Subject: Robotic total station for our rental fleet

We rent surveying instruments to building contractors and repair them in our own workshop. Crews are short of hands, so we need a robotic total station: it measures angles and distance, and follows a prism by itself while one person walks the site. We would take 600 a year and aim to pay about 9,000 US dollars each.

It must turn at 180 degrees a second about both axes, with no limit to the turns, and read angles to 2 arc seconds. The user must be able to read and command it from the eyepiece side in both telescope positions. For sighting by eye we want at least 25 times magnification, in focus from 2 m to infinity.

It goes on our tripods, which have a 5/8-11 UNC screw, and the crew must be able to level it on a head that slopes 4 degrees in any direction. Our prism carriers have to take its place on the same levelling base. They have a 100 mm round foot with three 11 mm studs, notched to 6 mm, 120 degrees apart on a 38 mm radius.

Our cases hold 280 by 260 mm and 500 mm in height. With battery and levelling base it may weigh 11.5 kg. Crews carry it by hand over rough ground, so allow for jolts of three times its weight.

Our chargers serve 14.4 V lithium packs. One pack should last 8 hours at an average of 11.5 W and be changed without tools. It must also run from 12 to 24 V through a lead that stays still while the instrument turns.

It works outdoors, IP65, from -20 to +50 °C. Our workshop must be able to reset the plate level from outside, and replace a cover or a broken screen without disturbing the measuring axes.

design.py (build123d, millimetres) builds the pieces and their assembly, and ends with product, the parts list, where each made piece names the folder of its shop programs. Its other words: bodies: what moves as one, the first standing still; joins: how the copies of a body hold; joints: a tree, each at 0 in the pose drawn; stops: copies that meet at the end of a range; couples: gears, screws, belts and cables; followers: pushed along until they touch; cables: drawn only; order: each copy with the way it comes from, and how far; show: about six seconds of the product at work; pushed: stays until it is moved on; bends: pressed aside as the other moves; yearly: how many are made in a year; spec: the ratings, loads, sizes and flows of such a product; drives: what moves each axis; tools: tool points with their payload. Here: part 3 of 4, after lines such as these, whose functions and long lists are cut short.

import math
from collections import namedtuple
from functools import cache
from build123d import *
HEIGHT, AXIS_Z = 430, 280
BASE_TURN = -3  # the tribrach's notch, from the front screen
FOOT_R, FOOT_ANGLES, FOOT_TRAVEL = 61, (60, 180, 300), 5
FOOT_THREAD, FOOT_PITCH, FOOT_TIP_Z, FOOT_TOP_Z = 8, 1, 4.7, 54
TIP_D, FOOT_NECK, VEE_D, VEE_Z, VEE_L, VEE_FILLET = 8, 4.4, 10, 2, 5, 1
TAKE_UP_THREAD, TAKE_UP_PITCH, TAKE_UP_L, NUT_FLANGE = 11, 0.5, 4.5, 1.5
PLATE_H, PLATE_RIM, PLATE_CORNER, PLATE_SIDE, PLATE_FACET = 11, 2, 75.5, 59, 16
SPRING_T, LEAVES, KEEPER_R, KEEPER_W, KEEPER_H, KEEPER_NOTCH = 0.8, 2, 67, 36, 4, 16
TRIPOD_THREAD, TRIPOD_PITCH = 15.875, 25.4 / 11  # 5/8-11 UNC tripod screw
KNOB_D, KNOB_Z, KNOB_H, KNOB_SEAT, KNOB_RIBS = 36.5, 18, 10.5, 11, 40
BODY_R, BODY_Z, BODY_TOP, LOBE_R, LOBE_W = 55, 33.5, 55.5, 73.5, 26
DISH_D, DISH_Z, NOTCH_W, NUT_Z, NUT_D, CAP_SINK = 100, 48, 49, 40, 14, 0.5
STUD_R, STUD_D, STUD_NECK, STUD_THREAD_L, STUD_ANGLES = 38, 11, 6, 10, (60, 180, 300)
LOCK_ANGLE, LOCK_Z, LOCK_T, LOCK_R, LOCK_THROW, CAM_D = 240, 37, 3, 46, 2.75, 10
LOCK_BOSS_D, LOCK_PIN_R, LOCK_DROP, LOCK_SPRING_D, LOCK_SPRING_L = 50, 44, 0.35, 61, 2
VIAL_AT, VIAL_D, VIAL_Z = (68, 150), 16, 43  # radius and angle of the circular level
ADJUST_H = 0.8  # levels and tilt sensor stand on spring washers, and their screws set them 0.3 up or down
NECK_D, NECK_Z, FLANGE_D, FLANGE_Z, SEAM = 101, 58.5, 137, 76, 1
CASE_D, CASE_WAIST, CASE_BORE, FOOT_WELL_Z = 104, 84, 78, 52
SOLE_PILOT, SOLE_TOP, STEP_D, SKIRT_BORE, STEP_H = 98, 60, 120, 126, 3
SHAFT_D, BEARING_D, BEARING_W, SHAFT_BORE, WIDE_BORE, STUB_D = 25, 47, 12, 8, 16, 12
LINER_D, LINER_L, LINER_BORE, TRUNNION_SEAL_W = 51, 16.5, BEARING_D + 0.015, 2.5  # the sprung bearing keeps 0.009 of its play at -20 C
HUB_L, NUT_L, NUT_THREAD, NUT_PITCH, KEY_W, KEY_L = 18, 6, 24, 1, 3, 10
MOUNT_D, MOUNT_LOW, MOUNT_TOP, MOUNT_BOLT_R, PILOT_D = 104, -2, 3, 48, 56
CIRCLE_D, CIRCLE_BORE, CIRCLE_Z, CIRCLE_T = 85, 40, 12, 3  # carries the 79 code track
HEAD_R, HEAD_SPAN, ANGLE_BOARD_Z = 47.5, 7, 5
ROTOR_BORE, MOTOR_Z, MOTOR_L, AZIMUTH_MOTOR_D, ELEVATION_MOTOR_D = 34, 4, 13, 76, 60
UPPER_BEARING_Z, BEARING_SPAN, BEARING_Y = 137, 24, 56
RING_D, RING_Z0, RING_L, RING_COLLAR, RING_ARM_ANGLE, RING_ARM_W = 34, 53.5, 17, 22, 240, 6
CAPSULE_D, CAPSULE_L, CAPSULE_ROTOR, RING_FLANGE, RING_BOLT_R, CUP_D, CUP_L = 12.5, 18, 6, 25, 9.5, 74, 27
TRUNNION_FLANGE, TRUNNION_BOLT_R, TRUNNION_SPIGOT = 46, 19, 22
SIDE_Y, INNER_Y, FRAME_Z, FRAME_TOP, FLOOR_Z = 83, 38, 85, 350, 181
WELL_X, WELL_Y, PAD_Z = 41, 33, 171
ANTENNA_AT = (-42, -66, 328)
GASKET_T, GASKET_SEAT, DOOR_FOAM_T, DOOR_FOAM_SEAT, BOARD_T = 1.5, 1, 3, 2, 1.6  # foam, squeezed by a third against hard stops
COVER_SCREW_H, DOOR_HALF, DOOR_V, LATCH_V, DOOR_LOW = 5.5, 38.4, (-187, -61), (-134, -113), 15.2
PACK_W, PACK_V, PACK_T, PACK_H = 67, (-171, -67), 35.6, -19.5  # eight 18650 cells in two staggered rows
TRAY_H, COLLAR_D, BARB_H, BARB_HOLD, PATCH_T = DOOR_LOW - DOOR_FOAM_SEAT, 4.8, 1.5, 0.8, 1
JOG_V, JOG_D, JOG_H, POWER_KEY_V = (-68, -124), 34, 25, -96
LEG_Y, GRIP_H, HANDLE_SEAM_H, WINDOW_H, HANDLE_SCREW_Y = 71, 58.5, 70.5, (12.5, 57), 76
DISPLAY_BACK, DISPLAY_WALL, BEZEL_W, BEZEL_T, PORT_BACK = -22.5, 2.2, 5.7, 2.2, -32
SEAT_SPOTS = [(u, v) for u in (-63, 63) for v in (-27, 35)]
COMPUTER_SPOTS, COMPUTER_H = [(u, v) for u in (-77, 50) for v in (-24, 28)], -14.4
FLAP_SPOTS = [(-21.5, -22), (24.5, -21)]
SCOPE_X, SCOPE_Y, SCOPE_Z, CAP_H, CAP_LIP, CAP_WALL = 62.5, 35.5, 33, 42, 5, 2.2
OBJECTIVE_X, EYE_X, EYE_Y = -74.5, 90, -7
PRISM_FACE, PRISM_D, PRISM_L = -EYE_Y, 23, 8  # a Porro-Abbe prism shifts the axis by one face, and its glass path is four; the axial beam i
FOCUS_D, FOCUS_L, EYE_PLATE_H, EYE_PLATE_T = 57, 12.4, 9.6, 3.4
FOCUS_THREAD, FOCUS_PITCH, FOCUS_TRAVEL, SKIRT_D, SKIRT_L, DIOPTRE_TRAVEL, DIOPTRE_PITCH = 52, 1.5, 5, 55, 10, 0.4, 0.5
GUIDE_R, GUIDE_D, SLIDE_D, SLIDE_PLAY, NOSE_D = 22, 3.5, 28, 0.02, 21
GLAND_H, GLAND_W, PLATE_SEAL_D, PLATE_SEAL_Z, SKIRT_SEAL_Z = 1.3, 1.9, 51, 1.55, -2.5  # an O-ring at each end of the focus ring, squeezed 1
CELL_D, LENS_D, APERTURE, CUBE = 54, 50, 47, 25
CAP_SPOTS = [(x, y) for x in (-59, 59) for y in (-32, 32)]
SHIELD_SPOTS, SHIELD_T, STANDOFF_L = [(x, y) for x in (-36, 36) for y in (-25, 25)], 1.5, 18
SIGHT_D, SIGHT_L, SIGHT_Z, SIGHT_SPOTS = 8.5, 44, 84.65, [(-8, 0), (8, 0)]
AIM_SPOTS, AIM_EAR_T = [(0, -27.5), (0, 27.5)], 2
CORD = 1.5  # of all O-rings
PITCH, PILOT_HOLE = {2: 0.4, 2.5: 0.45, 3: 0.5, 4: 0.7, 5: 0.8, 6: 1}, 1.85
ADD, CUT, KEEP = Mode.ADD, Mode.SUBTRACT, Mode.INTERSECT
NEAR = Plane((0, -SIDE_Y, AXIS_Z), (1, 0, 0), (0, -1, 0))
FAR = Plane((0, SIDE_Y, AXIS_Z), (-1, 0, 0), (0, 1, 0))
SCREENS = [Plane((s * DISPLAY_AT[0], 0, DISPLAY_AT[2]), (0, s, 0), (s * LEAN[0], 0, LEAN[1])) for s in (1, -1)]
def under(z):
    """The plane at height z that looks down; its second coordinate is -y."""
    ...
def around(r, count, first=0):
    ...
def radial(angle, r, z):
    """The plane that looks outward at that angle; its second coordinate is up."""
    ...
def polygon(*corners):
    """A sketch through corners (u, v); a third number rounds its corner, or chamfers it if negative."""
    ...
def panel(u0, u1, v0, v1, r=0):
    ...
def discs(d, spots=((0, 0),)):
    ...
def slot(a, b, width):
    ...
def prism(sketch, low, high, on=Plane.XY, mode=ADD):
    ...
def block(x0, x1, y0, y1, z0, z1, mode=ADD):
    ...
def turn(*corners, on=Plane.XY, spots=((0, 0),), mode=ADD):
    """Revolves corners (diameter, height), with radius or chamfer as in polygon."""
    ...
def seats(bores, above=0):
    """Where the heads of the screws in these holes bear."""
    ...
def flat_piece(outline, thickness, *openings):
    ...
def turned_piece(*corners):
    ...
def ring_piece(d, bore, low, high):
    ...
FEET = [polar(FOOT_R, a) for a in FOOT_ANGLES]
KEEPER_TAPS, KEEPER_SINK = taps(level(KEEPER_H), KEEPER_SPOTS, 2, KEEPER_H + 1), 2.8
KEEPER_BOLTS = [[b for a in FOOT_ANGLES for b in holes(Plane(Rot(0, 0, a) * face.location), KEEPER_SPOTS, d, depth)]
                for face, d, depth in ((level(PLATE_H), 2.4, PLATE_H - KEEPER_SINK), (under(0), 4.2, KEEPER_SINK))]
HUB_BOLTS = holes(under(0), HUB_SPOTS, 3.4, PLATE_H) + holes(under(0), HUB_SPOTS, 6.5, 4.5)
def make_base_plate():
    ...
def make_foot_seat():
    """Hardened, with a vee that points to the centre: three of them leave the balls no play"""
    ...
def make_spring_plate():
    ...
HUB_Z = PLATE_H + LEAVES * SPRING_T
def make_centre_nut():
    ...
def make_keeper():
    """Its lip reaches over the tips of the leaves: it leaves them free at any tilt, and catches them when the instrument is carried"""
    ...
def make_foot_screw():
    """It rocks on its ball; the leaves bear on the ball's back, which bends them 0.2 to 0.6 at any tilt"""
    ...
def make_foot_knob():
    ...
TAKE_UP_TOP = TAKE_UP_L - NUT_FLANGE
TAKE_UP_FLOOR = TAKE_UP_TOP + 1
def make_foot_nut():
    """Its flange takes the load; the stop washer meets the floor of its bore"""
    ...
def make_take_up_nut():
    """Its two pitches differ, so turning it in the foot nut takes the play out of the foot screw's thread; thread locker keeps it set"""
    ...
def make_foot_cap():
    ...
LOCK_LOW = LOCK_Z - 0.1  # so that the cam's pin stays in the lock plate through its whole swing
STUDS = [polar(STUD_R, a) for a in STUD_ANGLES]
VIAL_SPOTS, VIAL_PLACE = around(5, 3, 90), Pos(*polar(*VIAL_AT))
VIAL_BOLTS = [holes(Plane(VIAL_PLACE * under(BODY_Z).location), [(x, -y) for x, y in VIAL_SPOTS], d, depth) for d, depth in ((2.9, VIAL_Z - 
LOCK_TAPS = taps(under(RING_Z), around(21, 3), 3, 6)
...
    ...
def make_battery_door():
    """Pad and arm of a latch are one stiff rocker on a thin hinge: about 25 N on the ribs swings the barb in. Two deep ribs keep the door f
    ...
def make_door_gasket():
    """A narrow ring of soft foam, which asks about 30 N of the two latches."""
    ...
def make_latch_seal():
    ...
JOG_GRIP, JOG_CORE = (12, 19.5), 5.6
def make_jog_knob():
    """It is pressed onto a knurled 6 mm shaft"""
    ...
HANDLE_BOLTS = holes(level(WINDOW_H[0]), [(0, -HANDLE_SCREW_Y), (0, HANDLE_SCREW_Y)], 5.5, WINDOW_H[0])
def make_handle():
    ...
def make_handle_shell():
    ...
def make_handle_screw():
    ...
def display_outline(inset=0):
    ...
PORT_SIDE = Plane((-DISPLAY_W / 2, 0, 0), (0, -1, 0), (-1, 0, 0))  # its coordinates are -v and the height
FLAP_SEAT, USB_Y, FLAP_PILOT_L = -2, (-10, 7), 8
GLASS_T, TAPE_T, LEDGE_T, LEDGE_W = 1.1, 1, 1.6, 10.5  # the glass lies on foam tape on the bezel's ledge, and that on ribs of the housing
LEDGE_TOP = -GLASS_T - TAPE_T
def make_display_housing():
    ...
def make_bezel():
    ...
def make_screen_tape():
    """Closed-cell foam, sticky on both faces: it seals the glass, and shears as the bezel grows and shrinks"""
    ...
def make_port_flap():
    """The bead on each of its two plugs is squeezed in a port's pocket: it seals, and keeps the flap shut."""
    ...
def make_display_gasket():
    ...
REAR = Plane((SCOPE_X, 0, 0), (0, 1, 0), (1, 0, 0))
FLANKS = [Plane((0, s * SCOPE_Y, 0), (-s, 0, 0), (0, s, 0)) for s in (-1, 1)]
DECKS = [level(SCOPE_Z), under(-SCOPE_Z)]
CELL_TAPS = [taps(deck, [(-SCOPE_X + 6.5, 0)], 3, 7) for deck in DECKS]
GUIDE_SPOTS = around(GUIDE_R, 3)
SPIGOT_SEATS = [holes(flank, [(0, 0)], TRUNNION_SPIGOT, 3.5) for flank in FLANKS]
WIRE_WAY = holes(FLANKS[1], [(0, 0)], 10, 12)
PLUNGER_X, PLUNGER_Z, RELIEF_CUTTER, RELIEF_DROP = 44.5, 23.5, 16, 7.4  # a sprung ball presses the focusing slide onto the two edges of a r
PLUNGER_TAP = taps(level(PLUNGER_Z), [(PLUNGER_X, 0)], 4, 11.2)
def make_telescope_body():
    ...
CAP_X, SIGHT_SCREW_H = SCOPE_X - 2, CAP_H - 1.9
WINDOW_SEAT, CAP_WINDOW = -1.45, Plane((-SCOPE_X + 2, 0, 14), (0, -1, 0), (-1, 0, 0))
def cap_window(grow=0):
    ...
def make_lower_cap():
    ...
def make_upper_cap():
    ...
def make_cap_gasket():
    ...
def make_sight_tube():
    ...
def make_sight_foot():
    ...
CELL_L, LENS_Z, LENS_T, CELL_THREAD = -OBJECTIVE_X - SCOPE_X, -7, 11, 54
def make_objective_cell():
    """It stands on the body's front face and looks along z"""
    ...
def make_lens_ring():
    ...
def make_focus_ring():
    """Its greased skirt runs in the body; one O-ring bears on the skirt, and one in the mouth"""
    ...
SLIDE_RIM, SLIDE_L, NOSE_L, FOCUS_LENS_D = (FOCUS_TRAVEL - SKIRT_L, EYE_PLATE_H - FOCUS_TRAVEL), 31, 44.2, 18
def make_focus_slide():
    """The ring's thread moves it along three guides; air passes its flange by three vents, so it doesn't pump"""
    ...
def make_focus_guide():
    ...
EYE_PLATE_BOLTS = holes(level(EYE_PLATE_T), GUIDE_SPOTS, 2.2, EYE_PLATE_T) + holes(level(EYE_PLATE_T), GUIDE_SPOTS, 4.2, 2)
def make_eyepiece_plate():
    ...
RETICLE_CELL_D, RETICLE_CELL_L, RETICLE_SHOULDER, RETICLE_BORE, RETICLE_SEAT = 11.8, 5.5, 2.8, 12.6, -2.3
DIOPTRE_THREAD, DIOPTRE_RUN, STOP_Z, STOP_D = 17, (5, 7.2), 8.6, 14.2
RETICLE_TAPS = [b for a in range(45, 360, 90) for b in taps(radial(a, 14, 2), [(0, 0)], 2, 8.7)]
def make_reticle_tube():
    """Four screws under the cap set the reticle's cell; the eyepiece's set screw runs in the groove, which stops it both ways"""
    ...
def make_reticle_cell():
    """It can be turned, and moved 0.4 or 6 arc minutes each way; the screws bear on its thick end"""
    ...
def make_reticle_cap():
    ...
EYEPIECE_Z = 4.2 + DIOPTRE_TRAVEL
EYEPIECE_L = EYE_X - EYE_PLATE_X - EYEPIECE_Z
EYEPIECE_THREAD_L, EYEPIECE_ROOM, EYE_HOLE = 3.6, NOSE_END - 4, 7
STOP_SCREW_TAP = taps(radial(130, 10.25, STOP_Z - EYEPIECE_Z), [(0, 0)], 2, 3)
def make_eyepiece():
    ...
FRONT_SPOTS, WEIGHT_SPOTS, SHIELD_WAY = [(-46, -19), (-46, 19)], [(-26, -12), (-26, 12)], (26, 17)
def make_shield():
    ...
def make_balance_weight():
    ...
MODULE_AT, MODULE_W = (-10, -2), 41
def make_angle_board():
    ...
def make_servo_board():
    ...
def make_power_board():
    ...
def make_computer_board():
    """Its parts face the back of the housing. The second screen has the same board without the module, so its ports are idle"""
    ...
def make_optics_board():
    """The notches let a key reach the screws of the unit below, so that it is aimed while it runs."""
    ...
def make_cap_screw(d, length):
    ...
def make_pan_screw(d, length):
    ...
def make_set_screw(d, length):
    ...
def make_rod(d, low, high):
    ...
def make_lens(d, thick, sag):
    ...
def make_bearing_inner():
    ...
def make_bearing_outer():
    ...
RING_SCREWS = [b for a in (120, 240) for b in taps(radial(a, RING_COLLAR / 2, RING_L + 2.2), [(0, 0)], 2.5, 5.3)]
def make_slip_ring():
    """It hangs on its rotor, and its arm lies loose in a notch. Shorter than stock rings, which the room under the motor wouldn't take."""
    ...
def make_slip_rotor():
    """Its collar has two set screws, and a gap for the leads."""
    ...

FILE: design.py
def make_capsule():
    with BuildPart() as p:
        turn((CAPSULE_ROTOR + 0.2, -CAPSULE_L), (CAPSULE_D, -CAPSULE_L, -0.5), (CAPSULE_D, 0), (RING_FLANGE, 0), (RING_FLANGE, 2), (0, 2), (0, -1), (CAPSULE_ROTOR + 0.2, -1))
        prism(discs(2.8, around(RING_BOLT_R, 3, 60)), 0, 2, mode=CUT)
    return p.part


def make_lip_seal(bore, seat, width):
    """Its lip points to the weather, and is drawn as it lies on the shaft."""
    return turned_piece((bore, 0.3), (bore + 2.6, width - 1), (seat - 1.5, width - 1), (seat - 1.5, 0), (seat + 0.1, 0), (seat + 0.1, width, -0.3), (bore + 2.6, width), (bore, 0.9))


HEAD_FOOT = 3.6

def make_read_head():
    with BuildPart() as p:
        block(HEAD_R - 3.5, HEAD_R + 3.5, -10, 10, MOUNT_TOP, MOUNT_TOP + HEAD_FOOT)
        block(HEAD_R - 3.5, HEAD_R + 3.5, -4, 4, MOUNT_TOP, CIRCLE_Z + 8)
        block(35, HEAD_R, -4, 4, CIRCLE_Z + CIRCLE_T + 1, CIRCLE_Z + 8)
        prism(discs(2.8, [(HEAD_R, -HEAD_SPAN), (HEAD_R, HEAD_SPAN)]), 0, CIRCLE_Z, mode=CUT)
    return p.part


def make_cable_bush(length, hole=DUCT_D):
    return turned_piece((hole - 2, -length), (hole + 0.2, -length, -0.3), (hole + 0.2, 0), (hole + 1.4, 0), (hole + 1.4, 0.8), (hole - 2, 0.8))


def make_o_ring(bore):
    with BuildPart() as p:
        Torus((bore + CORD) / 2, CORD / 2)
    return p.part


FUSE_L, FUSE_T, FUSE_LEAD_H = 11, 3, 1.7


def make_fuse():
    """It stands on edge in the foot plate's channel, and resets by itself."""
    with BuildPart() as p:
        prism(panel(-FUSE_LEAD_H, FUSE_L - FUSE_LEAD_H, 0, FUSE_L, 1.5), -FUSE_T / 2, FUSE_T / 2, Plane.YZ)
    return p.part


def make_key():
    return flat_piece(slot((0, -(KEY_L - KEY_W) / 2), (0, (KEY_L - KEY_W) / 2), KEY_W), KEY_W)


INSERT_D = 5.5


def make_socket():
    with BuildPart() as p:
        turn((0, -12), (10, -12), (10, 0), (13.4, 0), (13.4, 1.2, -0.4), (7.5, 1.2), (7.5, -5), (0, -5))
        block(-0.6, 0.6, 0, 4.4, -3, 1.2, CUT)  # keyway
    return p.part


def make_socket_insert():
    with BuildPart() as p:
        prism(discs(INSERT_D), -5, -0.5)
        prism(discs(0.8, [(0, 0), *around(1.8, 7, 90)]), -3.5, 0, mode=CUT)
    return p.part


def make_circular_level():
    with BuildPart() as p:
        add(make_lens(VIAL_D, 8, 0.6))
        prism(discs(2.5, VIAL_SPOTS), 0, 5, mode=CUT)
    return p.part


def make_battery():
    """Two hollows in its face leave a bar to pull it out by."""
    with BuildPart() as p:
        prism(pack_outline(), 0, PACK_T)
        for side in both_sides(4, 22, PACK_V[1] - 22, PACK_V[1] - 4):
            prism(side, PACK_T - 14, PACK_T, mode=CUT)
    return p.part


def make_battery_contacts():
    with BuildPart() as p:
        prism(panel(-18, 18, CONTACT_V - 8, CONTACT_V + 8, 2), CONTACT_H - CONTACT_T, CONTACT_H)
        prism(contact_outline(), CONTACT_H, PACK_H)
        prism(discs(2.4, CONTACT_SPOTS), CONTACT_H - CONTACT_T, CONTACT_H, mode=CUT)
    return p.part


def make_erecting_prism():
    """Light enters its cage on the objective's axis, and leaves on the reticle's."""
    with BuildPart() as p:
        add(make_rod(PRISM_D, 0, PRISM_L))
        prism(discs(PRISM_FACE), 0, 0.5, mode=CUT)
        prism(discs(PRISM_FACE, [(EYE_Y, 0)]), PRISM_L - 0.5, PRISM_L, mode=CUT)
    return p.part


def make_ball_plunger():
    with BuildPart() as p:
        turn((0, 0), (2.2, 0.4), (3.2, 0.4), (4, 0.8), (4, 9.4), (0, 9.4))
        block(-2, 2, -0.3, 0.3, 8.4, 9.4, CUT)
    return p.part


def make_touchscreen():
    with BuildPart() as p:
        prism(display_outline(BEZEL_W + 0.4), -GLASS_T, 0)
        block(-71, 71, -41, 41, -5, -GLASS_T)
    return p.part


def make_eared_box(u, v, high, ears, ear_t, spots, hole=2.8):
    with BuildPart() as p:
        prism(panel(-u, u, -v, v, 1), 0, high)
        prism(ears, 0, ear_t)
        prism(discs(hole, spots), 0, ear_t, mode=CUT)
    return p.part


def make_aimed_unit():
    """Its wide holes let it be slid 0.5 each way on a collimator, until its beam meets the cross hair; then it is clamped to the telescope's body."""
    return make_eared_box(16, 24, 15, panel(-6, 6, -30.5, 30.5, 2), AIM_EAR_T, AIM_SPOTS, 3)


def make_module(outline, high, spots):
    with BuildPart() as p:
        prism(outline, 0, high)
        prism(discs(2, spots), 0, 5, mode=CUT)
    return p.part


def make_standoff():
    with BuildPart() as p:
        prism(polygon(*around(2.6, 6)), 0, STANDOFF_L)
        prism(discs(2.5), -6, 0)
        prism(discs(2.5), STANDOFF_L - 7, STANDOFF_L, mode=CUT)
    return p.part


def make_jog_encoder():
    with BuildPart() as p:
        block(-6, 6, -6, 6, -8.9, -2.4)
        prism(discs(7), -2.4, 4.5)
        prism(discs(6.1), -4, 4.5, mode=CUT)
    return p.part


JOG_LIFT = 1.8


def make_jog_shaft():
    return make_rod(6, -4, JOG_LIFT + JOG_GRIP[1])


def make_panel_nut():
    return flat_piece(polygon(*around(5.6, 6)), 2, discs(7))


def make_power_key():
    with BuildPart() as p:
        turn((0, -12), (9.5, -12), (9.5, -2.4), (7, -2.4), (7, 3), (5, 3), (5, 6, 1), (0, 6))
        block(-3, 3, -0.3, 0.3, -15, -12)
    return p.part


def make_antenna_jack():
    with BuildPart() as p:
        prism(discs(6.35), -7, 9)
        prism(polygon(*around(4.6, 6)), 0, 2)
    return p.part


def make_antenna():
    grooves = [corner for z in (106.5, 108.5) for corner in ((8, z), (7.4, z), (7.4, z + 0.8), (8, z + 0.8))]
    return turned_piece((6.35, 2), (11, 2), (11, 24), (9.6, 26), *grooves, (8, 119, 3.5), (0, 119), (0, 10), (6.35, 10))


# ---------------------------------------------------------------- places
BASE, SCOPE, HANDLE = Rot(0, 0, BASE_TURN), Pos(0, 0, AXIS_Z), Pos(0, 0, FRAME_TOP)
AZIMUTH, SPINDLE = BASE * Rot(0, 0, SLEEVE_TURN) * Pos(0, 0, UPPER_BEARING_Z), under(ROTOR_TOP).location
CIRCLE_SIDE, MOTOR_SIDE = (side.offset(BEARING_Y - SIDE_Y).location for side in (NEAR, FAR))
CAM = BASE * radial(LOCK_ANGLE, LOCK_R + 1, LOCK_Z).location
EYE, OBJECTIVE = SCOPE * REAR.location, SCOPE * Plane((-SCOPE_X, 0, 0), (0, -1, 0), (-1, 0, 0)).location
RETICLE = EYE * Pos(EYE_Y, 0, EYE_PLATE_H + EYE_PLATE_T)
ENCODERS, TRUNNIONS = [AZIMUTH, CIRCLE_SIDE * Rot(0, 0, -90)], [CIRCLE_SIDE, MOTOR_SIDE]
LEFT, RIGHT = NEAR.location, FAR.location
DISPLAYS, BAYS = [s.location for s in SCREENS], [SCOPE * deck.location for deck in DECKS]
JOGS, POWER_KEY = [RIGHT * Pos(*spot, JOG_SEAT) for spot in JOG_SPOTS], RIGHT * Pos(0, POWER_KEY_V, JOG_SEAT)
FOOT_PLACES = [BASE * Pos(*foot) for foot in FEET]
BUSH_PLACES = [SCOPE * FLANKS[1].offset(-SPIGOT_SEATS[1][0].depth).location, *[place * Pos(SHIELD_WAY[0], s * SHIELD_WAY[1], SHIELD_T) for s, place in zip((1, -1), BAYS)]]
RING_SEAT = MOTOR_SIDE * Pos(0, 0, CUP_L + RING_PLATE_T)
FUSE = BASE * Plane((27, -2.6, FOOT_WELL_Z + FUSE_LEAD_H), (0, 1, 0), (1, 0, 0)).location


def lift(z):
    return Pos(0, 0, z)


if __name__ == "__main__":
    BEARING_PLACES = [AZIMUTH * lift(-BEARING_W), AZIMUTH * lift(SLEEVE_END), CIRCLE_SIDE * lift(-BEARING_W), MOTOR_SIDE * lift(-BEARING_W)]

    def at(places, piece):
        return [place * piece for place in places]

    def within(frames, places):
        return [frame * place for frame in frames for place in places]

    def spots(points, z):
        return [Pos(*point, z) for point in points]

    assembly = Compound(children=[
        BASE * make_base_plate(),  # Base plate-1
        *at([BASE * lift(PLATE_H + k * SPRING_T) for k in range(LEAVES)], make_spring_plate()),  # Spring plate
        BASE * lift(HUB_Z) * make_centre_nut(),  # Centre nut-1
        *at(within([BASE], seats(HUB_BOLTS[:3], -4.5)), make_cap_screw(3, 12)),  # Centre screw
        *at([BASE * Rot(0, 0, a) * lift(PLATE_H) for a in FOOT_ANGLES], make_keeper()),  # Keeper
        *at(within([BASE], seats(KEEPER_BOLTS[1], -KEEPER_SINK)), make_cap_screw(2, 12)),  # Keeper screw
        *at([BASE * Rot(0, 0, a) * Pos(FOOT_R, 0, VEE_Z) for a in FOOT_ANGLES], make_foot_seat()),  # Foot seat
        *at(within(FOOT_PLACES, [lift(FOOT_TIP_Z)]), make_foot_screw()),  # Foot screw
        *at(within(FOOT_PLACES, [lift(KNOB_Z)]), make_foot_knob()),  # Foot knob
        *at(within(FOOT_PLACES, [lift(FOOT_TOP_Z)]), ring_piece(9, 4.3, 0, 0.8)),  # Stop washer
        *at(within(FOOT_PLACES, [lift(FOOT_TOP_Z + 0.8)]), make_pan_screw(4, 6)),  # Stop screw
        *at(within(FOOT_PLACES, [lift(NUT_Z)]), make_foot_nut()),  # Foot nut
        *at(within(FOOT_PLACES, [lift(NUT_Z - NUT_FLANGE)]), make_take_up_nut()),  # Take-up nut
        *at(within(FOOT_PLACES, [lift(BODY_TOP - CAP_SINK)]), make_foot_cap()),  # Foot cap
        BASE * make_tribrach_body(),  # Tribrach body-1
        BASE * VIAL_PLACE * lift(VIAL_Z + ADJUST_H) * make_circular_level(),  # Circular level-1
        *at(within([BASE], seats(VIAL_BOLTS[1], -VIAL_BOLTS[1][0].depth)), make_cap_screw(2.5, 12)),  # Level screw
        *at(within([BASE * VIAL_PLACE], spots(VIAL_SPOTS, VIAL_Z)) + seats(TILT_TAPS), ring_piece(6, 2.7, 0, ADJUST_H)),  # Adjusting spring
        BASE * lift(LOCK_LOW + LOCK_T) * ring_piece(LOCK_SPRING_D, LOCK_BOSS_D + 1, 0, LOCK_SPRING_L),  # Lock spring-1
        BASE * lift(LOCK_LOW) * make_lock_plate(),  # Lock plate-1
        BASE * LOCK_TAPS[0].mouth * Pos(-21, 0) * make_lock_ring(),  # Lock ring-1
        *at(within([BASE], seats(LOCK_TAPS, 1.5)), make_pan_screw(3, 6)),  # Lock ring screw
        CAM * make_lock_cam(),  # Lock cam-1
        CAM * Pos(LOCK_THROW, 0, -5) * make_rod(3, 0, 10),  # Cam pin-1
        BASE * CAM_SCREW[0].mouth * lift(CAM_SCREW_R + 4 - CAM_BOSS_R) * make_set_screw(3, 4),  # Cam screw-1
        CAM * lift(CAM_L) * make_lock_knob(),  # Lock knob-1
        CAM * lift(CAM_L + 8.5) * make_pan_screw(2.5, 6),  # Lock knob screw-1
        CAM * lift(CAM_L) * WING_TAP[0].mouth * lift(CAM_NOSE / 2 + 3 - WING_TAP[0].mouth.position.Y) * make_set_screw(2, 3),  # Wing screw-1
        BASE * make_foot_plate(),  # Foot plate-1
        Location() * make_plummet_cap(),  # Plummet cap-1
        lift((DISH_Z + PLUMMET_SEAL_Z) / 2) * make_o_ring(PLUMMET_SEAL_D),  # Plummet seal-1
        lift(PLUMMET_WINDOW_Z) * flat_piece(discs(PLUMMET_WINDOW_D), 1),  # Plummet window-1
        *at(within([BASE], spots(STUDS, DISH_Z)), make_stud()),  # Stud
        *at(within([BASE], seats(SOLE_BOLTS[:6], -SOLE_SINK)), make_cap_screw(4, 12)),  # Foot plate screw
        BASE * make_base_housing(),  # Base housing-1
        BASE * make_socket_block(),  # Socket block-1
        *at(within([BASE], seats(BLOCK_HOLES)), make_pan_screw(2, 6)),  # Block screw
        BASE * PORT.location * make_socket_plate(),  # Socket plate-1
        BASE * PORT.location * lift(1.5) * make_socket(),  # Socket-1
        BASE * PORT.location * lift(1.5) * make_socket_insert(),  # Socket insert-1
        FUSE * make_fuse(),  # Socket fuse-1
        *at(within([BASE], seats(SOCKET_TAPS, 1.5)), make_pan_screw(2, 5)),  # Socket screw
        BASE * CAPPED_PORT.location * make_port_cap(),  # Port cap-1
        BASE * lift(RING_Z0) * make_slip_ring(),  # Azimuth slip ring-1
        lift(RING_Z0) * make_slip_rotor(),  # Azimuth slip rotor-1
        *at(within([lift(RING_Z0)], seats(RING_SCREWS)), make_set_screw(2.5, 5)),  # Slip rotor screw
        *at(within([MOTOR_SIDE * lift(CUP_L)], seats(RING_TAPS, 2)), make_cap_screw(2.5, 5)),  # Slip ring screw
        BASE * lift(STATOR_Z) * ring_piece(AZIMUTH_MOTOR_D, 51, 0, MOTOR_L),  # Azimuth stator-1
        SPINDLE * lift(MOTOR_Z) * ring_piece(50, ROTOR_BORE, 0, MOTOR_L),  # Azimuth rotor-1
        AZIMUTH * make_sleeve(),  # Sleeve-1
        *at(within([AZIMUTH], seats(MOUNT_BOLTS)), make_cap_screw(4, 12)),  # Sleeve screw
        SPINDLE * make_spindle(),  # Spindle-1
        SPINDLE * make_rod(PLUMMET_D, SPINDLE_TIP - PLUMMET_L, SPINDLE_TIP),  # Laser plummet-1
        *at(within([SPINDLE], seats(PLUMMET_TAPS, (PLUMMET_D - STUB_D) / 2 + 2.5)), make_set_screw(2, 2.5)),  # Plummet screw
        AZIMUTH * lift(-BEARING_SPAN) * make_bearing_spacer(),  # Bearing spacer-1
        *at(BEARING_PLACES, make_bearing_inner()),  # Bearing inner ring
        *at(BEARING_PLACES, make_bearing_outer()),  # Bearing outer ring
        *at([SPINDLE, MOTOR_SIDE], make_rotor_hub()),  # Rotor hub
        *at(within([SPINDLE, MOTOR_SIDE], [Plane.YZ.location * Pos(0, KEY_Z, SHAFT_D / 2 - KEY_DEPTH)]), make_key()),  # Key
        *at(within([SPINDLE, *TRUNNIONS], [lift(HUB_L)]), make_shaft_nut()),  # Shaft nut
        *at(ENCODERS, make_circle_hub()),  # Circle hub
        *at(within(ENCODERS, [lift(CIRCLE_Z)]), ring_piece(CIRCLE_D, CIRCLE_BORE, 0, CIRCLE_T)),  # Code circle
        *at(within(ENCODERS, [Rot(0, 0, 90 * k) for k in range(4)]), make_read_head()),  # Read head
        *at(within(ENCODERS, seats(HEAD_TAPS, HEAD_FOOT)), make_cap_screw(2.5, 8)),  # Head screw
        *at(within(ENCODERS, [lift(ANGLE_BOARD_Z)]), make_angle_board()),  # Angle board
        *at(within(ENCODERS, seats(ANGLE_BOARD_TAPS, BOARD_T)), make_pan_screw(2, 5)),  # Angle board screw
        Location() * make_frame(),  # Frame-1
        lift(FLANGE_Z + SEAM) * make_lip_seal(STEP_D, SKIRT_BORE, STEP_H),  # Azimuth seal-1
        *at(seats(DECK_BOLTS), make_cap_screw(4, 10)),  # Deck screw
        *at(TRUNNIONS, make_trunnion()),  # Trunnion
        *at(within(TRUNNIONS, seats(TRUNNION_BOLTS)), make_cap_screw(3, 10)),  # Trunnion screw
        ENCODERS[1] * make_circle_housing(),  # Circle housing-1
        MOTOR_SIDE * make_motor_housing(),  # Motor housing-1
        CIRCLE_SIDE * make_locating_liner(),  # Locating liner-1
        MOTOR_SIDE * make_bearing_liner(),  # Bearing liner-1
        *at(within(TRUNNIONS, [lift(NOSE_Z)]), make_lip_seal(TRUNNION_FLANGE, LINER_D, TRUNNION_SEAL_W)),  # Trunnion seal
        *at(within(TRUNNIONS, seats(MOUNT_BOLTS)), make_cap_screw(4, 10)),  # Housing screw
        MOTOR_SIDE * ring_piece(BEARING_D - 0.4, 40, 0, SPRING_L),  # Wave spring-1
        MOTOR_SIDE * lift(MOTOR_Z) * ring_piece(ELEVATION_MOTOR_D, 45, 0, MOTOR_L),  # Elevation stator-1
        MOTOR_SIDE * lift(MOTOR_Z) * ring_piece(44, ROTOR_BORE, 0, MOTOR_L),  # Elevation rotor-1
        MOTOR_SIDE * lift(CUP_L) * make_ring_plate(),  # Ring plate-1
        *at(within([MOTOR_SIDE], seats(CUP_TAPS, RING_PLATE_T)), make_pan_screw(3, 8)),  # Ring plate screw
        *at([AZIMUTH * SLEEVE_DUCT[0].mouth, BASE * PORT.location * lift(SOCKET_BUSH)], make_cable_bush(MOUNT_TOP - MOUNT_LOW)),  # Duct bush
        RING_SEAT * Pos(*LEAD_HOLE) * make_cable_bush(RING_PLATE_T),  # Lead bush-1
        RING_SEAT * make_capsule(),  # Elevation slip ring-1
        RING_SEAT * make_rod(CAPSULE_ROTOR, -CAPSULE_L - 6, -1.2),  # Elevation slip rotor-1
        RING_SEAT * lift(-CAPSULE_L - 6) * ring_piece(WIDE_BORE + 0.2, CAPSULE_ROTOR - 0.2, 0, 4),  # Rotor bush-1
        lift(PAD_Z + ADJUST_H) * make_eared_box(15, 21, 9, panel(-15, 15, -31, 31, 2), LEVEL_EAR_T, TILT_SPOTS),  # Tilt sensor-1
        *at(seats(TILT_TAPS[:-1], ADJUST_H + LEVEL_EAR_T), make_cap_screw(2.5, 8)),  # Tilt sensor screw
        Pos(*LEVEL_SPOTS[1], PAD_Z + ADJUST_H + LEVEL_EAR_T) * make_capstan_screw(),  # Capstan screw-1
        Pos(*LEVEL_SPOTS[1], FLOOR_Z + GASKET_SEAT + LID_T) * make_cable_bush(3, CAPSTAN_HOLE),  # Capstan bush-1
        Pos(VIAL_X, 0, PAD_Z + ADJUST_H) * make_eared_box(5, 19, 9.5, panel(-4, 4, -31, 31, 2), LEVEL_EAR_T, [(0, y) for _, y in LEVEL_SPOTS]),  # Plate level-1
        lift(FLOOR_Z) * make_well_gasket(),  # Well gasket-1
        *at(seats(LID_TAPS), ring_piece(LID_SPACER_D, 2.7, 0, GASKET_SEAT)),  # Lid spacer
        lift(FLOOR_Z + GASKET_SEAT) * make_well_lid(),  # Well lid-1
        Pos(VIAL_X, 0, FLOOR_Z + GASKET_SEAT + LID_T) * flat_piece(panel(-7.5, 7.5, -21.5, 21.5, 2), 1),  # Level window-1
        *at(seats(LID_TAPS, GASKET_SEAT + LID_T), make_pan_screw(2.5, 6)),  # Lid screw
        VENT_HOLE[0].mouth * turned_piece((0, -5.4), (5, -5.4), (5, -6.2), (9, -6.2, -0.5), (9, -5), (6, -5), (6, 0), (0, 0)),  # Vent plug-1
        RIGHT * lift(POWER_H) * make_power_board(),  # Power board-1
        RIGHT * lift(SERVO_H) * make_servo_board(),  # Servo board-1
        *at(seats(POWER_TAPS + SERVO_TAPS, BOARD_T) + within(BAYS, spots(SHIELD_SPOTS, SHIELD_T + STANDOFF_L + BOARD_T)), make_pan_screw(2.5, 6)),  # Board screw
        LEFT * make_battery_contacts(),  # Battery contacts-1
        *at([LEFT * Pos(*spot, CONTACT_H - CONTACT_T) * Rot(180, 0, 0) for spot in CONTACT_SPOTS], make_pan_screw(2.2, 6.5)),  # Contact screw
        LEFT * lift(PACK_H) * make_battery(),  # Battery-1
        *at([LEFT, RIGHT], make_cover_gasket()),  # Cover gasket
        LEFT * make_battery_cover(),  # Battery cover-1
        *at([LEFT * place * lift(POCKET_H - PATCH_T) for place in POCKETS], make_latch_seal()),  # Latch seal
        RIGHT * make_knob_cover(),  # Knob cover-1
        *at(seats(COVER_TAPS[0] + COVER_TAPS[1], COVER_SCREW_H), make_pan_screw(2.5, 10)),  # Cover screw
        LEFT * lift(TRAY_H) * make_door_gasket(),  # Door gasket-1
        LEFT * make_battery_door(),  # Battery door-1
        *at(JOGS, make_jog_encoder()),  # Jog encoder
        *at(JOGS, make_jog_shaft()),  # Jog shaft
        *at([*JOGS, POWER_KEY], make_panel_nut()),  # Panel nut
        *at(within(JOGS, [lift(JOG_LIFT)]), make_jog_knob()),  # Jog knob
        POWER_KEY * make_power_key(),  # Power key-1
        Pos(*ANTENNA_AT) * make_antenna_jack(),  # Antenna jack-1
        Pos(*ANTENNA_AT) * make_antenna(),  # Antenna-1
        HANDLE * make_handle(),  # Handle-1
        HANDLE * make_handle_shell(),  # Handle shell-1
        *at(within([HANDLE], seats(HANDLE_BOLTS)), make_handle_screw()),  # Handle screw
        *at(within(DISPLAYS, [lift(SEAT_H)]), make_display_gasket()),  # Display gasket
        *at(DISPLAYS, make_display_housing()),  # Display housing
        *at(within(DISPLAYS, spots(SEAT_SPOTS, DISPLAY_BACK + DISPLAY_WALL)), make_pan_screw(3, 8)),  # Display screw
        *at(within(DISPLAYS, [under(COMPUTER_H).location]), make_computer_board()),  # Computer board

        DISPLAYS[0] * Pos(MODULE_AT[0], -MODULE_AT[1], COMPUTER_H) * flat_piece(panel(-MODULE_W / 2, MODULE_W / 2, -MODULE_W / 2, MODULE_W / 2), 3),  # Computer module-1
        *at(within(DISPLAYS, spots(COMPUTER_SPOTS, COMPUTER_H)), make_pan_screw(2.2, 6.5)),  # Computer screw
        *at(DISPLAYS, make_touchscreen()),  # Touchscreen
        *at(within(DISPLAYS, [lift(LEDGE_TOP)]), make_screen_tape()),  # Screen tape
        *at(DISPLAYS, make_bezel()),  # Bezel
        *at(within(DISPLAYS, [PORT_SIDE.offset(FLAP_SEAT).location]), make_port_flap()),  # Port flap
        *at(within(DISPLAYS, [PORT_SIDE.location * Pos(-v, h, FLAP_SEAT + 1.2) for v, h in FLAP_SPOTS]), make_pan_screw(2.2, 6.5)),  # Flap screw
        SCOPE * make_telescope_body(),  # Telescope body-1
        *at(BUSH_PLACES, make_cable_bush(7, WIRE_WAY[0].d)),  # Telescope bush
        SCOPE * lift(-CUBE / 2) * flat_piece(panel(-CUBE / 2, CUBE / 2, -CUBE / 2, CUBE / 2), CUBE),  # Dichroic cube-1
        OBJECTIVE * make_objective_cell(),  # Objective cell-1
        OBJECTIVE * lift(LENS_Z) * make_lens(LENS_D, LENS_T, 4.5),  # Objective-1
        OBJECTIVE * lift(LENS_Z + LENS_T) * make_lens_ring(),  # Lens ring-1
        *at(within([SCOPE], seats(CELL_TAPS[0] + CELL_TAPS[1], CELL_D / 2 + 5 - SCOPE_Z)), make_set_screw(3, 5)),  # Cell screw
        EYE * lift(0.1) * make_focus_ring(),  # Focus ring-1
        EYE * lift(SKIRT_SEAL_Z) * make_o_ring(SKIRT_D),  # Skirt seal-1
        EYE * lift(EYE_PLATE_H + PLATE_SEAL_Z) * make_o_ring(PLATE_SEAL_D),  # Plate seal-1
        EYE * make_focus_slide(),  # Focus slide-1
        SCOPE * Pos(PLUNGER_X, 0, SLIDE_D / 2) * make_ball_plunger(),  # Slide plunger-1
        EYE * lift(1 - NOSE_L) * make_lens(FOCUS_LENS_D, 3, -0.8),  # Focusing lens-1
        *at(within([EYE], spots(GUIDE_SPOTS, -SKIRT_L)), make_focus_guide()),  # Focus guide
        EYE * lift(EYE_PLATE_H) * make_eyepiece_plate(),  # Eyepiece plate-1
        *at(within([EYE * lift(EYE_PLATE_H)], seats(EYE_PLATE_BOLTS[:3], -2)), make_cap_screw(2, 25)),  # Guide screw
        EYE * lift(EYE_PLATE_H - PRISM_L) * make_erecting_prism(),  # Erecting prism-1
        RETICLE * make_reticle_tube(),  # Reticle tube-1
        RETICLE * lift(RETICLE_SEAT) * make_reticle_cell(),  # Reticle cell-1
        RETICLE * lift(RETICLE_SEAT + RETICLE_SHOULDER - 2) * flat_piece(discs(10), 2),  # Reticle-1
        *at(within([RETICLE], seats(RETICLE_TAPS, RETICLE_CELL_D / 2 + 6 - 14)), make_set_screw(2, 6)),  # Reticle screw
        RETICLE * make_reticle_cap(),  # Reticle cap-1
        RETICLE * lift(EYEPIECE_Z) * make_eyepiece(),  # Eyepiece-1
        RETICLE * lift(EYEPIECE_Z) * STOP_SCREW_TAP[0].mouth * make_set_screw(2, 3),  # Dioptre screw-1
        RETICLE * lift(EYEPIECE_Z + EYEPIECE_L - 9.2) * flat_piece(discs(9), 8),  # Ocular-1
        *at(BAYS, make_shield()),  # Shield
        BAYS[0] * lift(SHIELD_T) * make_aimed_unit(),  # Ranging unit-1
        BAYS[1] * lift(SHIELD_T) * make_aimed_unit(),  # Tracker-1
        *at(within(BAYS, spots(AIM_SPOTS, SHIELD_T + AIM_EAR_T)), ring_piece(5, 2.2, 0, 0.3)),  # Aiming washer
        *at(within(BAYS, spots(AIM_SPOTS, SHIELD_T + AIM_EAR_T + 0.3)), make_cap_screw(2, 8)),  # Aiming screw
        BAYS[0] * lift(SHIELD_T) * make_module(panel(-54, -41.5, -23, 23, 2), 19, FRONT_SPOTS),  # Camera and guide light-1
        BAYS[1] * lift(SHIELD_T) * make_module(panel(-54, -41.5, -23, 23, 2), 19, FRONT_SPOTS),  # Search unit-1
        *at(within(BAYS, [lift(SHIELD_T)]), make_balance_weight()),  # Balance weight
        *at(within(BAYS, [Pos(*spot) * Rot(180, 0, 0) for spot in FRONT_SPOTS + WEIGHT_SPOTS]), make_pan_screw(2, 5)),  # Module screw
        *at(within(BAYS, spots(SHIELD_SPOTS, SHIELD_T)), make_standoff()),  # Standoff
        BAYS[0] * lift(SHIELD_T + STANDOFF_L) * make_optics_board(),  # Ranging board-1
        BAYS[1] * lift(SHIELD_T + STANDOFF_L) * make_optics_board(),  # Tracking board-1
        *at(BAYS, make_cap_gasket()),  # Cap gasket
        BAYS[0] * make_upper_cap(),  # Upper cap-1
        BAYS[1] * make_lower_cap(),  # Lower cap-1
        *at(within(BAYS, [CAP_WINDOW.offset(WINDOW_SEAT).location]), flat_piece(cap_window(1.7), 1)),  # Cap window
        *at(within(BAYS, spots(CAP_SPOTS, CAP_LIP)), make_pan_screw(2, 8)),  # Cap screw
        BAYS[0] * lift(CAP_H) * make_sight_foot(),  # Sight foot-1
        SCOPE * Plane((-SIGHT_L / 2, 0, SIGHT_Z), (0, 0, -1), (1, 0, 0)).location * make_sight_tube(),  # Sight tube-1
        *at([BAYS[0] * Pos(*spot, SIGHT_SCREW_H) * Rot(180, 0, 0) for spot in SIGHT_SPOTS], make_pan_screw(2, 10)),  # Sight screw
    ])


# ---------------------------------------------------------------- product
BEIGE, RED, BLACK = "#d9d3bd paint", "#e01f2a plastic", "#1c1c1e plastic"
ANODISED, STEEL = "black anodised", "stainless steel"


def made(name, material, finish, **more):
    return {name: {"folder": name.lower().replace(" ", "_").replace("-", "_"), "material": material, "finish": finish, **more}}


def bought(name, what, finish=None, grams=None, **more):
    return {name: {"bought": what, **({"finish": finish} if finish else {}), **({"grams": grams} if grams else {}), **more}}


def thread(male, d, pitch, start, end, at=(0, 0)):
    return {"male": male, "d": d, "pitch": pitch, "from": [*at, start], "to": [*at, end]}


def each(name, first, last=None):
    """Copies 1 to first, or first to last."""
    return [f"{name}-{k}" for k in (range(first, last + 1) if last else range(1, first + 1))]


def one(*names):
    return [name if name[-1].isdigit() or name[0] == "@" else name + "-1" for name in names]


def point(place, *local):
    return [round(v, 3) for v in (place * Pos(*local)).position]


def bore_thread(b, length):
    return {"male": False, "d": b.d, "pitch": b.pitch, "from": point(b.mouth, 0, 0, 0), "to": point(b.mouth, 0, 0, -length)}


def heading(place, *local):
    return [round(a - b, 5) for a, b in zip((place * Pos(*(local or (0, 0, 1)))).position, place.position)]


def put(copies, way=(0, 0, 1), travel=40, **more):
    way = heading(way) if isinstance(way, Location) else way
    return {"put": one(copies) if isinstance(copies, str) else copies, "from": list(way), "travel": travel, **more}


def group(name, first, steps, way=(0, 0, 1), travel=60, **more):
    """Builds a unit aside, and puts it in."""
    return [{"group": name, "steps": [{"put": one(first)}, *steps]}, put("@" + name, way, travel, **more)]


def back(place):
    return heading(place, 0, 0, -1)


def bearing(k):
    return [f"Bearing inner ring-{k}", f"Bearing outer ring-{k}"]


UP, DOWN, TO_EYE, TO_TARGET = (0, 0, 1), (0, 0, -1), (1, 0, 0), (-1, 0, 0)
SHAFT_THREADS = [thread(True, NUT_THREAD, NUT_PITCH, HUB_L, THREAD_END)]
MODULE_THREADS = [thread(False, 2, 0.4, 0, 5, spot) for spot in FRONT_SPOTS]
SCREWS = {
    "ISO4762 M2x8": ["Aiming screw"], "ISO4762 M2x12": ["Keeper screw"], "ISO4762 M2x25": ["Guide screw"], "ISO4762 M2.5x5": ["Slip ring screw"],
    "ISO4762 M2.5x8": ["Head screw", "Tilt sensor screw"], "ISO4762 M2.5x12": ["Level screw"],
    "ISO4762 M3x10": ["Trunnion screw"], "ISO4762 M3x12": ["Centre screw"], "ISO4762 M4x10": ["Deck screw", "Housing screw"], "ISO4762 M4x12": ["Foot plate screw", "Sleeve screw"],
    "ISO7045 M2x5": ["Socket screw", "Angle board screw", "Module screw"], "ISO7045 M2x6": ["Block screw"], "ISO7045 M2x8": ["Cap screw"], "ISO7045 M2x10": ["Sight screw"],
    "ISO7045 M2.5x6": ["Lock knob screw", "Lid screw", "Board screw"], "ISO7045 M2.5x10": ["Cover screw"], "ISO7045 M3x6": ["Lock ring screw"],
    "ISO7045 M3x8": ["Ring plate screw", "Display screw"], "ISO7380 M4x6": ["Stop screw"], "ISO7089 M2": ["Aiming washer"], "ISO7089 M4": ["Stop washer"],
    "ISO4026 M2x2.5": ["Plummet screw"], "ISO4026 M2x3": ["Dioptre screw", "Wing screw"], "ISO4026 M2x6": ["Reticle screw"], "ISO4026 M2.5x5": ["Slip rotor screw"],
    "ISO4026 M3x4": ["Cam screw"], "ISO4026 M3x5": ["Cell screw"], "TAPPING 2.2x6.5": ["Computer screw", "Flap screw", "Contact screw"],
}
CAST, BAR, SHEET, BRASS, PLASTIC = "aluminium A356", "aluminium 6061-T6", "aluminium 5052-H32", "brass C360", "PC-ABS"
AZIMUTH_MOTOR = "frameless slotless torque motor 76 x 13, 14.4 V 2.5 A peak, 0.3 N m rated, 0.6 peak"
ELEVATION_MOTOR = "frameless slotless torque motor 60 x 13, 14.4 V 1.5 A peak, 0.12 N m rated, 0.25 peak"
AZIMUTH_RING = "through-bore slip ring 12 x 34 with torque arm, gold on gold, made to order with 12 circuits of 3 A"
ELEVATION_RING = "capsule slip ring 12.5 with flange, gold on gold, 4 circuits of 2 A and a USB 2.0 pair"
BEARING = "angular contact ball bearing 7005 AC, 25 x 47 x 12, P4, universally matched with light preload, greased"
SOCKET = "push-pull socket, 8 pins of 3 A, 30 V, IP68"
JOG = "optical rotary encoder with knurled 6 mm shaft, shaft and panel seal, 3.3 V 10 mA"

pieces = {
    **made("Base plate", CAST, BEIGE), **made("Spring plate", "stainless spring steel 301", "blackened steel", flexible=True), **made("Keeper", SHEET, BEIGE),
    **made("Centre nut", BAR, BEIGE, threads=[thread(False, TRIPOD_THREAD, TRIPOD_PITCH, 1 - HUB_Z, 4)]),
    **made("Foot screw", "stainless steel 303", STEEL, threads=[thread(True, FOOT_THREAD, FOOT_PITCH, KNOB_Z + 14.5 - FOOT_TIP_Z, FOOT_TOP_Z - FOOT_TIP_Z)]),
    **made("Foot nut", BRASS, "brass", threads=[thread(False, FOOT_THREAD, FOOT_PITCH, TAKE_UP_FLOOR, FOOT_TOP_Z - FOOT_TRAVEL - NUT_Z),
                                                thread(False, TAKE_UP_THREAD, TAKE_UP_PITCH, -NUT_FLANGE, TAKE_UP_TOP)]),
    **made("Take-up nut", BRASS, "brass", threads=[thread(False, FOOT_THREAD, FOOT_PITCH, 0, TAKE_UP_L), thread(True, TAKE_UP_THREAD, TAKE_UP_PITCH, 0, TAKE_UP_L)]),
    **made("Foot seat", "stainless steel 420", STEEL),
    **made("Foot knob", PLASTIC, BLACK), **made("Foot cap", PLASTIC, BLACK), **made("Tribrach body", CAST, BEIGE),
    **made("Lock plate", "stainless steel 304", STEEL), **made("Lock ring", "stainless steel 304", STEEL), **made("Lock cam", "stainless steel 303", STEEL), **made("Lock knob", PLASTIC, BLACK),
    **made("Foot plate", BAR, ANODISED, threads=[*[thread(False, 6, 1, DISH_Z, SOLE_TOP, spot) for spot in STUDS], thread(False, PLUMMET_THREAD, PLUMMET_PITCH, PLUMMET_SEAL_Z, FOOT_WELL_Z)]),
    **made("Plummet cap", BAR, ANODISED, threads=[thread(True, PLUMMET_THREAD, PLUMMET_PITCH, PLUMMET_SEAL_Z, FOOT_WELL_Z + 0.5)]),
    **made("Stud", "stainless steel 303", STEEL, threads=[thread(True, 6, 1, 2, STUD_THREAD_L)]), **made("Base housing", CAST, BEIGE),
    **made("Socket block", CAST, "#18181a paint", threads=[bore_thread(SOCKET_BORES[1], SOCKET_BORES[1].depth)]),
    **made("Socket plate", SHEET, ANODISED), **made("Port cap", BAR, ANODISED, threads=[thread(True, 10, 1, -5.5, -2)]),
    **{k: v for name in ("Sleeve", "Bearing spacer", "Bearing liner", "Locating liner") for k, v in made(name, "alloy steel 42CrMo4", "blackened steel").items()},
    **made("Spindle", "alloy steel 42CrMo4", "blackened steel", threads=SHAFT_THREADS), **made("Trunnion", "stainless steel 420", STEEL, threads=SHAFT_THREADS),
    **made("Shaft nut", BRASS, "brass", threads=[thread(False, NUT_THREAD, NUT_PITCH, 0, NUT_L)]),
    **made("Circle hub", "stainless steel 420", STEEL), **made("Rotor hub", "stainless steel 420", STEEL),
    **made("Circle housing", BAR, "aluminium"), **made("Motor housing", BAR, "aluminium"), **made("Ring plate", SHEET, "aluminium"),
    **made("Frame", CAST, BEIGE, threads=[thread(False, 5, 0.8, FRAME_TOP - 9, FRAME_TOP, (0, s * HANDLE_SCREW_Y)) for s in (-1, 1)] + [bore_thread(VENT_HOLE[0], 5)]),
    **made("Capstan screw", "stainless steel 303", STEEL, threads=[thread(True, CAPSTAN_THREAD, PITCH[CAPSTAN_THREAD], -CAPSTAN_THREAD_L, -1.5)]),
    **made("Well lid", SHEET, BEIGE), **made("Battery cover", PLASTIC, RED), **made("Knob cover", PLASTIC, RED), **made("Battery door", PLASTIC, RED), **made("Jog knob", PLASTIC, BLACK),
    **{k: v for name in ("Well", "Cover", "Display", "Cap", "Door") for k, v in made(name + " gasket", "foam", "black rubber").items()},  # soft, with closed cells
    **made("Latch seal", "rubber EPDM", "black rubber"),
    **made("Handle", CAST, BEIGE), **made("Handle shell", PLASTIC, RED),
    **made("Handle screw", "stainless steel 303", "blackened steel", threads=[thread(True, 5, 0.8, -WINDOW_H[0] - 7.5, -WINDOW_H[0] + 1)]),
    **made("Display housing", PLASTIC, BLACK), **made("Bezel", PLASTIC, BLACK), **made("Screen tape", "foam", "black rubber"), **made("Port flap", "rubber EPDM", "black rubber"),
    **made("Telescope body", CAST, BEIGE, threads=[bore_thread(PLUNGER_TAP[0], PLUNGER_Z - SLIDE_D / 2)]),
    **made("Upper cap", PLASTIC, RED), **made("Lower cap", PLASTIC, RED), **made("Sight tube", BAR, ANODISED), **made("Sight foot", SHEET, ANODISED),
    **made("Objective cell", BAR, ANODISED, threads=[thread(False, CELL_THREAD, 0.75, LENS_Z + LENS_T + 1.2, CELL_L - 2)]),
    **made("Lens ring", BAR, ANODISED, threads=[thread(True, CELL_THREAD, 0.75, 1.5, 5)]),
    **made("Focus ring", BAR, ANODISED, threads=[thread(False, FOCUS_THREAD, FOCUS_PITCH, -SKIRT_L, EYE_PLATE_H - 0.2)]),
    **made("Focus slide", BRASS, "brass", threads=[thread(True, FOCUS_THREAD, FOCUS_PITCH, *SLIDE_RIM)]), **made("Focus guide", "stainless steel 303", STEEL),
    **made("Eyepiece plate", BAR, BEIGE, threads=[thread(False, 16, 0.75, 0, EYE_PLATE_T, (EYE_Y, 0))]),
    **made("Reticle tube", BAR, ANODISED, threads=[thread(True, 16, 0.75, -3.2, -1.2), thread(True, 28, 0.5, 0, 4), thread(True, DIOPTRE_THREAD, DIOPTRE_PITCH, *DIOPTRE_RUN)]),
    **made("Reticle cell", BAR, ANODISED),
    **made("Reticle cap", BAR, ANODISED, threads=[thread(False, 28, 0.5, 0, 4)]), **made("Eyepiece", BAR, ANODISED, threads=[thread(False, DIOPTRE_THREAD, DIOPTRE_PITCH, 0, EYEPIECE_THREAD_L - 0.2)]),
    **made("Shield", SHEET, "aluminium"), **made("Balance weight", BRASS, "brass"),
    **{k: v for name in ("Angle", "Servo", "Power", "Computer", "Ranging", "Tracking") for k, v in made(name + " board", "FR4", "green plastic").items()},
    **{name: {"bought": size, "finish": STEEL} for size, names in SCREWS.items() for name in names},
    **bought("Bearing inner ring", BEARING, STEEL, 28), **bought("Bearing outer ring", BEARING, STEEL, 50),
    # Greased O-rings; those of the focus ring are of 50 Shore, and drag 0.1 N m each
    **{k: v for name, bore in (("Plummet", PLUMMET_SEAL_D), ("Skirt", SKIRT_D), ("Plate", PLATE_SEAL_D))
       for k, v in bought(name + " seal", f"ORING {bore}x{CORD}", "black rubber", material="rubber EPDM").items()},
    **bought("Azimuth seal", "low-friction lip seal 120 x 126 x 3, PTFE faced, 0.04 N m", "black rubber", 3, material="rubber EPDM"),
    **bought("Trunnion seal", "low-friction lip seal 46 x 51 x 2.5, PTFE faced, 0.008 N m", "black rubber", 0.8, material="rubber EPDM"),
    **bought("Adjusting spring", "wave spring washer 6 x 2.7, free height 1.4, 30 N at 0.8", STEEL, 0.06),
    **bought("Slide plunger", "ball plunger M4 x 9 with acetal ball, stroke 0.8, 11 N at 0.4", STEEL, 0.6, threads=[thread(True, 4, 0.7, 0.8, 9.4)]),
    **bought("Wave spring", "bearing preload wave spring 47 x 40, free height 3, 60 N", STEEL, 2), **bought("Key", "parallel key DIN 6885 A 3x3x10", STEEL, 0.65),
    **bought("Lock spring", "wave spring 61 x 51, free height 4, 85 N at 2", STEEL, 4), **bought("Cam pin", "grooved pin ISO 8745 3 x 10, half length grooved", STEEL, 0.55),
    **bought("Azimuth stator", AZIMUTH_MOTOR, "copper", 200), **bought("Azimuth rotor", AZIMUTH_MOTOR, STEEL, 105),
    **bought("Elevation stator", ELEVATION_MOTOR, "copper", 100), **bought("Elevation rotor", ELEVATION_MOTOR, STEEL, 60),
    **bought("Azimuth slip ring", AZIMUTH_RING, BLACK, 30), **bought("Azimuth slip rotor", AZIMUTH_RING, "brass", 12, threads=[bore_thread(b, 5) for b in RING_SCREWS]),
    **bought("Elevation slip ring", ELEVATION_RING, BLACK, 6), **bought("Elevation slip rotor", ELEVATION_RING, "brass", 2),
    **bought("Rotor bush", "soft rubber bush 16 x 6 x 4", "black rubber", 0.8, material="rubber EPDM"),  # it turns the capsule's rotor and lets it find its own centre
    **bought("Code circle", "glass code circle 85 x 40 x 3, absolute track 79", "clear", 33, material="glass"),
    **bought("Read head", "optical read head, LED and line sensor, 5 V 15 mA", BLACK, 6), **bought("Tilt sensor", "two-axis liquid tilt sensor, 4 arc minutes, 5 V 20 mA", "aluminium", 45),
    **bought("Laser plummet", "laser module 6 x 16, 635 nm class 2, 5 V 30 mA", "brass", 2.5),
    **bought("Circular level", "circular level 16 in its holder, 8 arc minutes", "#cfe06a plastic", 3, threads=[thread(False, 2.5, 0.45, 0, 5, spot) for spot in VIAL_SPOTS]),
    **bought("Plate level", "tubular level vial in its holder, 30 arc seconds", "#cfe06a plastic", 8),
    **bought("Socket", SOCKET, "chrome", 8, threads=[thread(True, 10, 0.5, -6, 0)]), **bought("Socket insert", SOCKET, "#dcb878 plastic", 0.3),
    **bought("Socket fuse", "resettable PTC fuse 11 x 11 x 3, wire-ended, 3 A hold, 6 A trip, 30 V", "#d8a21e plastic", 0.7),
    **bought("Duct bush", "rubber cable bush 6 x 4, 5 long", "black rubber", 0.12, material="rubber EPDM"),
    **bought("Capstan bush", "rubber sealing bush 7 x 5, 3 long", "black rubber", 0.1, material="rubber EPDM"),
    **bought("Lead bush", "rubber cable bush 6 x 4, 3 long", "black rubber", 0.1, material="rubber EPDM"),
    **bought("Telescope bush", "rubber cable bush 10 x 8, 7 long", "black rubber", 0.3, material="rubber EPDM"),
    **bought("Vent plug", "screw-in membrane vent M6x0.75, IP67", BLACK, 1, threads=[thread(True, 6, 0.75, -5, 0)]), **bought("Battery contacts", "sealed spring contact block, 4 poles, 5 A", BLACK, 4),
    **bought("Battery", "lithium-ion battery pack 14.4 V 6400 mAh with protection, thermistor, key groove and grip", BLACK, 450),
    **bought("Jog encoder", JOG, STEEL, 4, threads=[thread(True, 7, 0.75, -2.4, 4.5)]), **bought("Jog shaft", JOG, STEEL, 4),
    **bought("Panel nut", "panel nut M7x0.75", STEEL, 0.65, threads=[thread(False, 7, 0.75, 0, 2)]),
    **bought("Power key", "sealed push button switch M7, 30 V 0.5 A", BLACK, 2.5, threads=[thread(True, 7, 0.75, -2.4, 3)]),
    **bought("Antenna jack", "SMA bulkhead jack with O-ring, IP67", "brass", 4, threads=[thread(True, 6.35, 25.4 / 36, -7, 0), thread(True, 6.35, 25.4 / 36, 2, 9)]),
    **bought("Antenna", "whip antenna 2.4 GHz with SMA plug", "black rubber", 12, threads=[thread(False, 6.35, 25.4 / 36, 2, 10)]),
    **bought("Touchscreen", "6 inch touchscreen 720 x 1280 with cover lens, 5 V 1.2 W", "#454c52 plastic", 110),
    **bought("Computer module", "smart module 41 x 41, 3 GB, 32 GB, two four-lane DSI ports, USB, WLAN, Bluetooth and radio, 5 V 2 W", "aluminium", 11),
    **bought("Objective", "cemented achromat 50, f 100, back focus 92.5, aperture 47", "clear", 75, material="glass"), **bought("Dichroic cube", "dichroic cross prism, cube 25", "clear", 39, material="glass"),
    **bought("Focusing lens", "negative achromat 18, f -50", "clear", 2, material="glass"),
    **bought("Erecting prism", "Porro-Abbe prism of BaK4 in its cage 23 x 8, faces 7, offset 7, glass path 28", BLACK, 6),
    **bought("Reticle", "etched reticle 10 x 2", "clear", 1, material="glass"), **bought("Ocular", "ocular lens group 9 x 8, f 8", "clear", 2, material="glass"),
    **bought("Cap window", "coated window 43 x 15 x 1", "clear", 2, material="glass"), **bought("Level window", "window 43 x 15 x 1", "clear", 1.6, material="glass"),
    **bought("Plummet window", "coated window 16 x 1", "clear", 0.5, material="glass"), **bought("Lid spacer", "spacer ring 4 x 2.7 x 1", STEEL, 0.05),
    **bought("Ranging unit", "laser ranging head with receiver, shutter and filter, 5 V 1.5 W", "aluminium", 70),
    **bought("Tracker", "prism tracking camera with infrared laser and spot processor, 100 positions a second by SPI, 5 V 0.8 W", "aluminium", 70),
    **bought("Camera and guide light", "5 MP USB 2.0 camera module, MJPEG, with red and yellow guide light, 5 V 0.6 W", BLACK, 25, threads=MODULE_THREADS),
    **bought("Search unit", "prism search fan laser with receiver, 5 V 0.5 W", BLACK, 25, threads=MODULE_THREADS),
    **bought("Standoff", "hexagon standoff M2.5 x 18, male and female", "brass", 2, threads=[thread(True, 2.5, 0.45, -6, 0), thread(False, 2.5, 0.45, STANDOFF_L - 7, STANDOFF_L)]),
}

bodies = {
    "plate": one("Base plate"),
    **{f"foot {k}": [f"{name}-{k}" for name in ("Foot screw", "Foot knob", "Stop washer", "Stop screw")] for k in (1, 2, 3)},
    "lock knob": one("Lock cam", "Cam pin", "Lock knob", "Lock knob screw", "Wing screw"),
    "lock plate": one("Lock plate"),
    "base": [*one("Tribrach body", "Circular level", "Lock spring", "Lock ring", "Cam screw", "Foot plate", "Plummet cap", "Plummet seal", "Plummet window", "Base housing", "Socket block", "Socket plate", "Socket",
                  "Port cap", "Azimuth slip ring", "Socket insert", "Socket fuse", "Azimuth stator", "Sleeve", "Angle board"),
             *each("Duct bush", 2), *each("Foot nut", 3), *each("Foot cap", 3), *each("Lock ring screw", 3), *each("Stud", 3), *each("Foot plate screw", 6),
             *each("Block screw", 2), *each("Socket screw", 2), *each("Sleeve screw", 4), *each("Bearing outer ring", 2), *each("Read head", 4),
             *each("Head screw", 8), *each("Angle board screw", 3), *each("Take-up nut", 3), *each("Level screw", 3), *each("Adjusting spring", 3)],
    "alidade": [*one("Frame", "Spindle", "Laser plummet", "Bearing spacer", "Azimuth slip rotor", "Azimuth rotor", "Rotor hub", "Key", "Shaft nut", "Circle hub", "Code circle",
                     "Circle housing", "Motor housing", "Wave spring", "Elevation stator", "Ring plate", "Elevation slip ring", "Angle board-2", "Tilt sensor", "Plate level", "Well gasket",
                     "Well lid", "Level window", "Vent plug", "Power board", "Servo board", "Battery contacts", "Battery", "Battery cover", "Knob cover", "Door gasket", "Battery door", "Power key",
                     "Antenna jack", "Antenna", "Handle", "Handle shell", "Computer module", "Azimuth seal", "Locating liner", "Bearing liner", "Capstan screw", "Capstan bush"),
                *each("Plummet screw", 6), *each("Adjusting spring", 4, 8),
                *each("Bearing inner ring", 2), *each("Bearing outer ring", 3, 4), *each("Slip ring screw", 3), *each("Read head", 5, 8), *each("Head screw", 9, 16),
                *each("Angle board screw", 4, 6), *each("Deck screw", 4), *each("Housing screw", 8), *each("Ring plate screw", 3), *each("Tilt sensor screw", 4), *each("Lid screw", 4), *each("Lid spacer", 4),
                *each("Board screw", 8), *each("Cover screw", 12), *each("Display screw", 8), *each("Computer screw", 8), *each("Flap screw", 4), *each("Panel nut", 3),
                *[c for name in ("Contact screw", "Cover gasket", "Jog encoder", "Handle screw", "Display gasket", "Display housing", "Computer board", "Touchscreen", "Bezel",
                                 "Port flap", "Latch seal", "Slip rotor screw", "Screen tape", "Trunnion seal") for c in each(name, 2)], "Lead bush-1"],
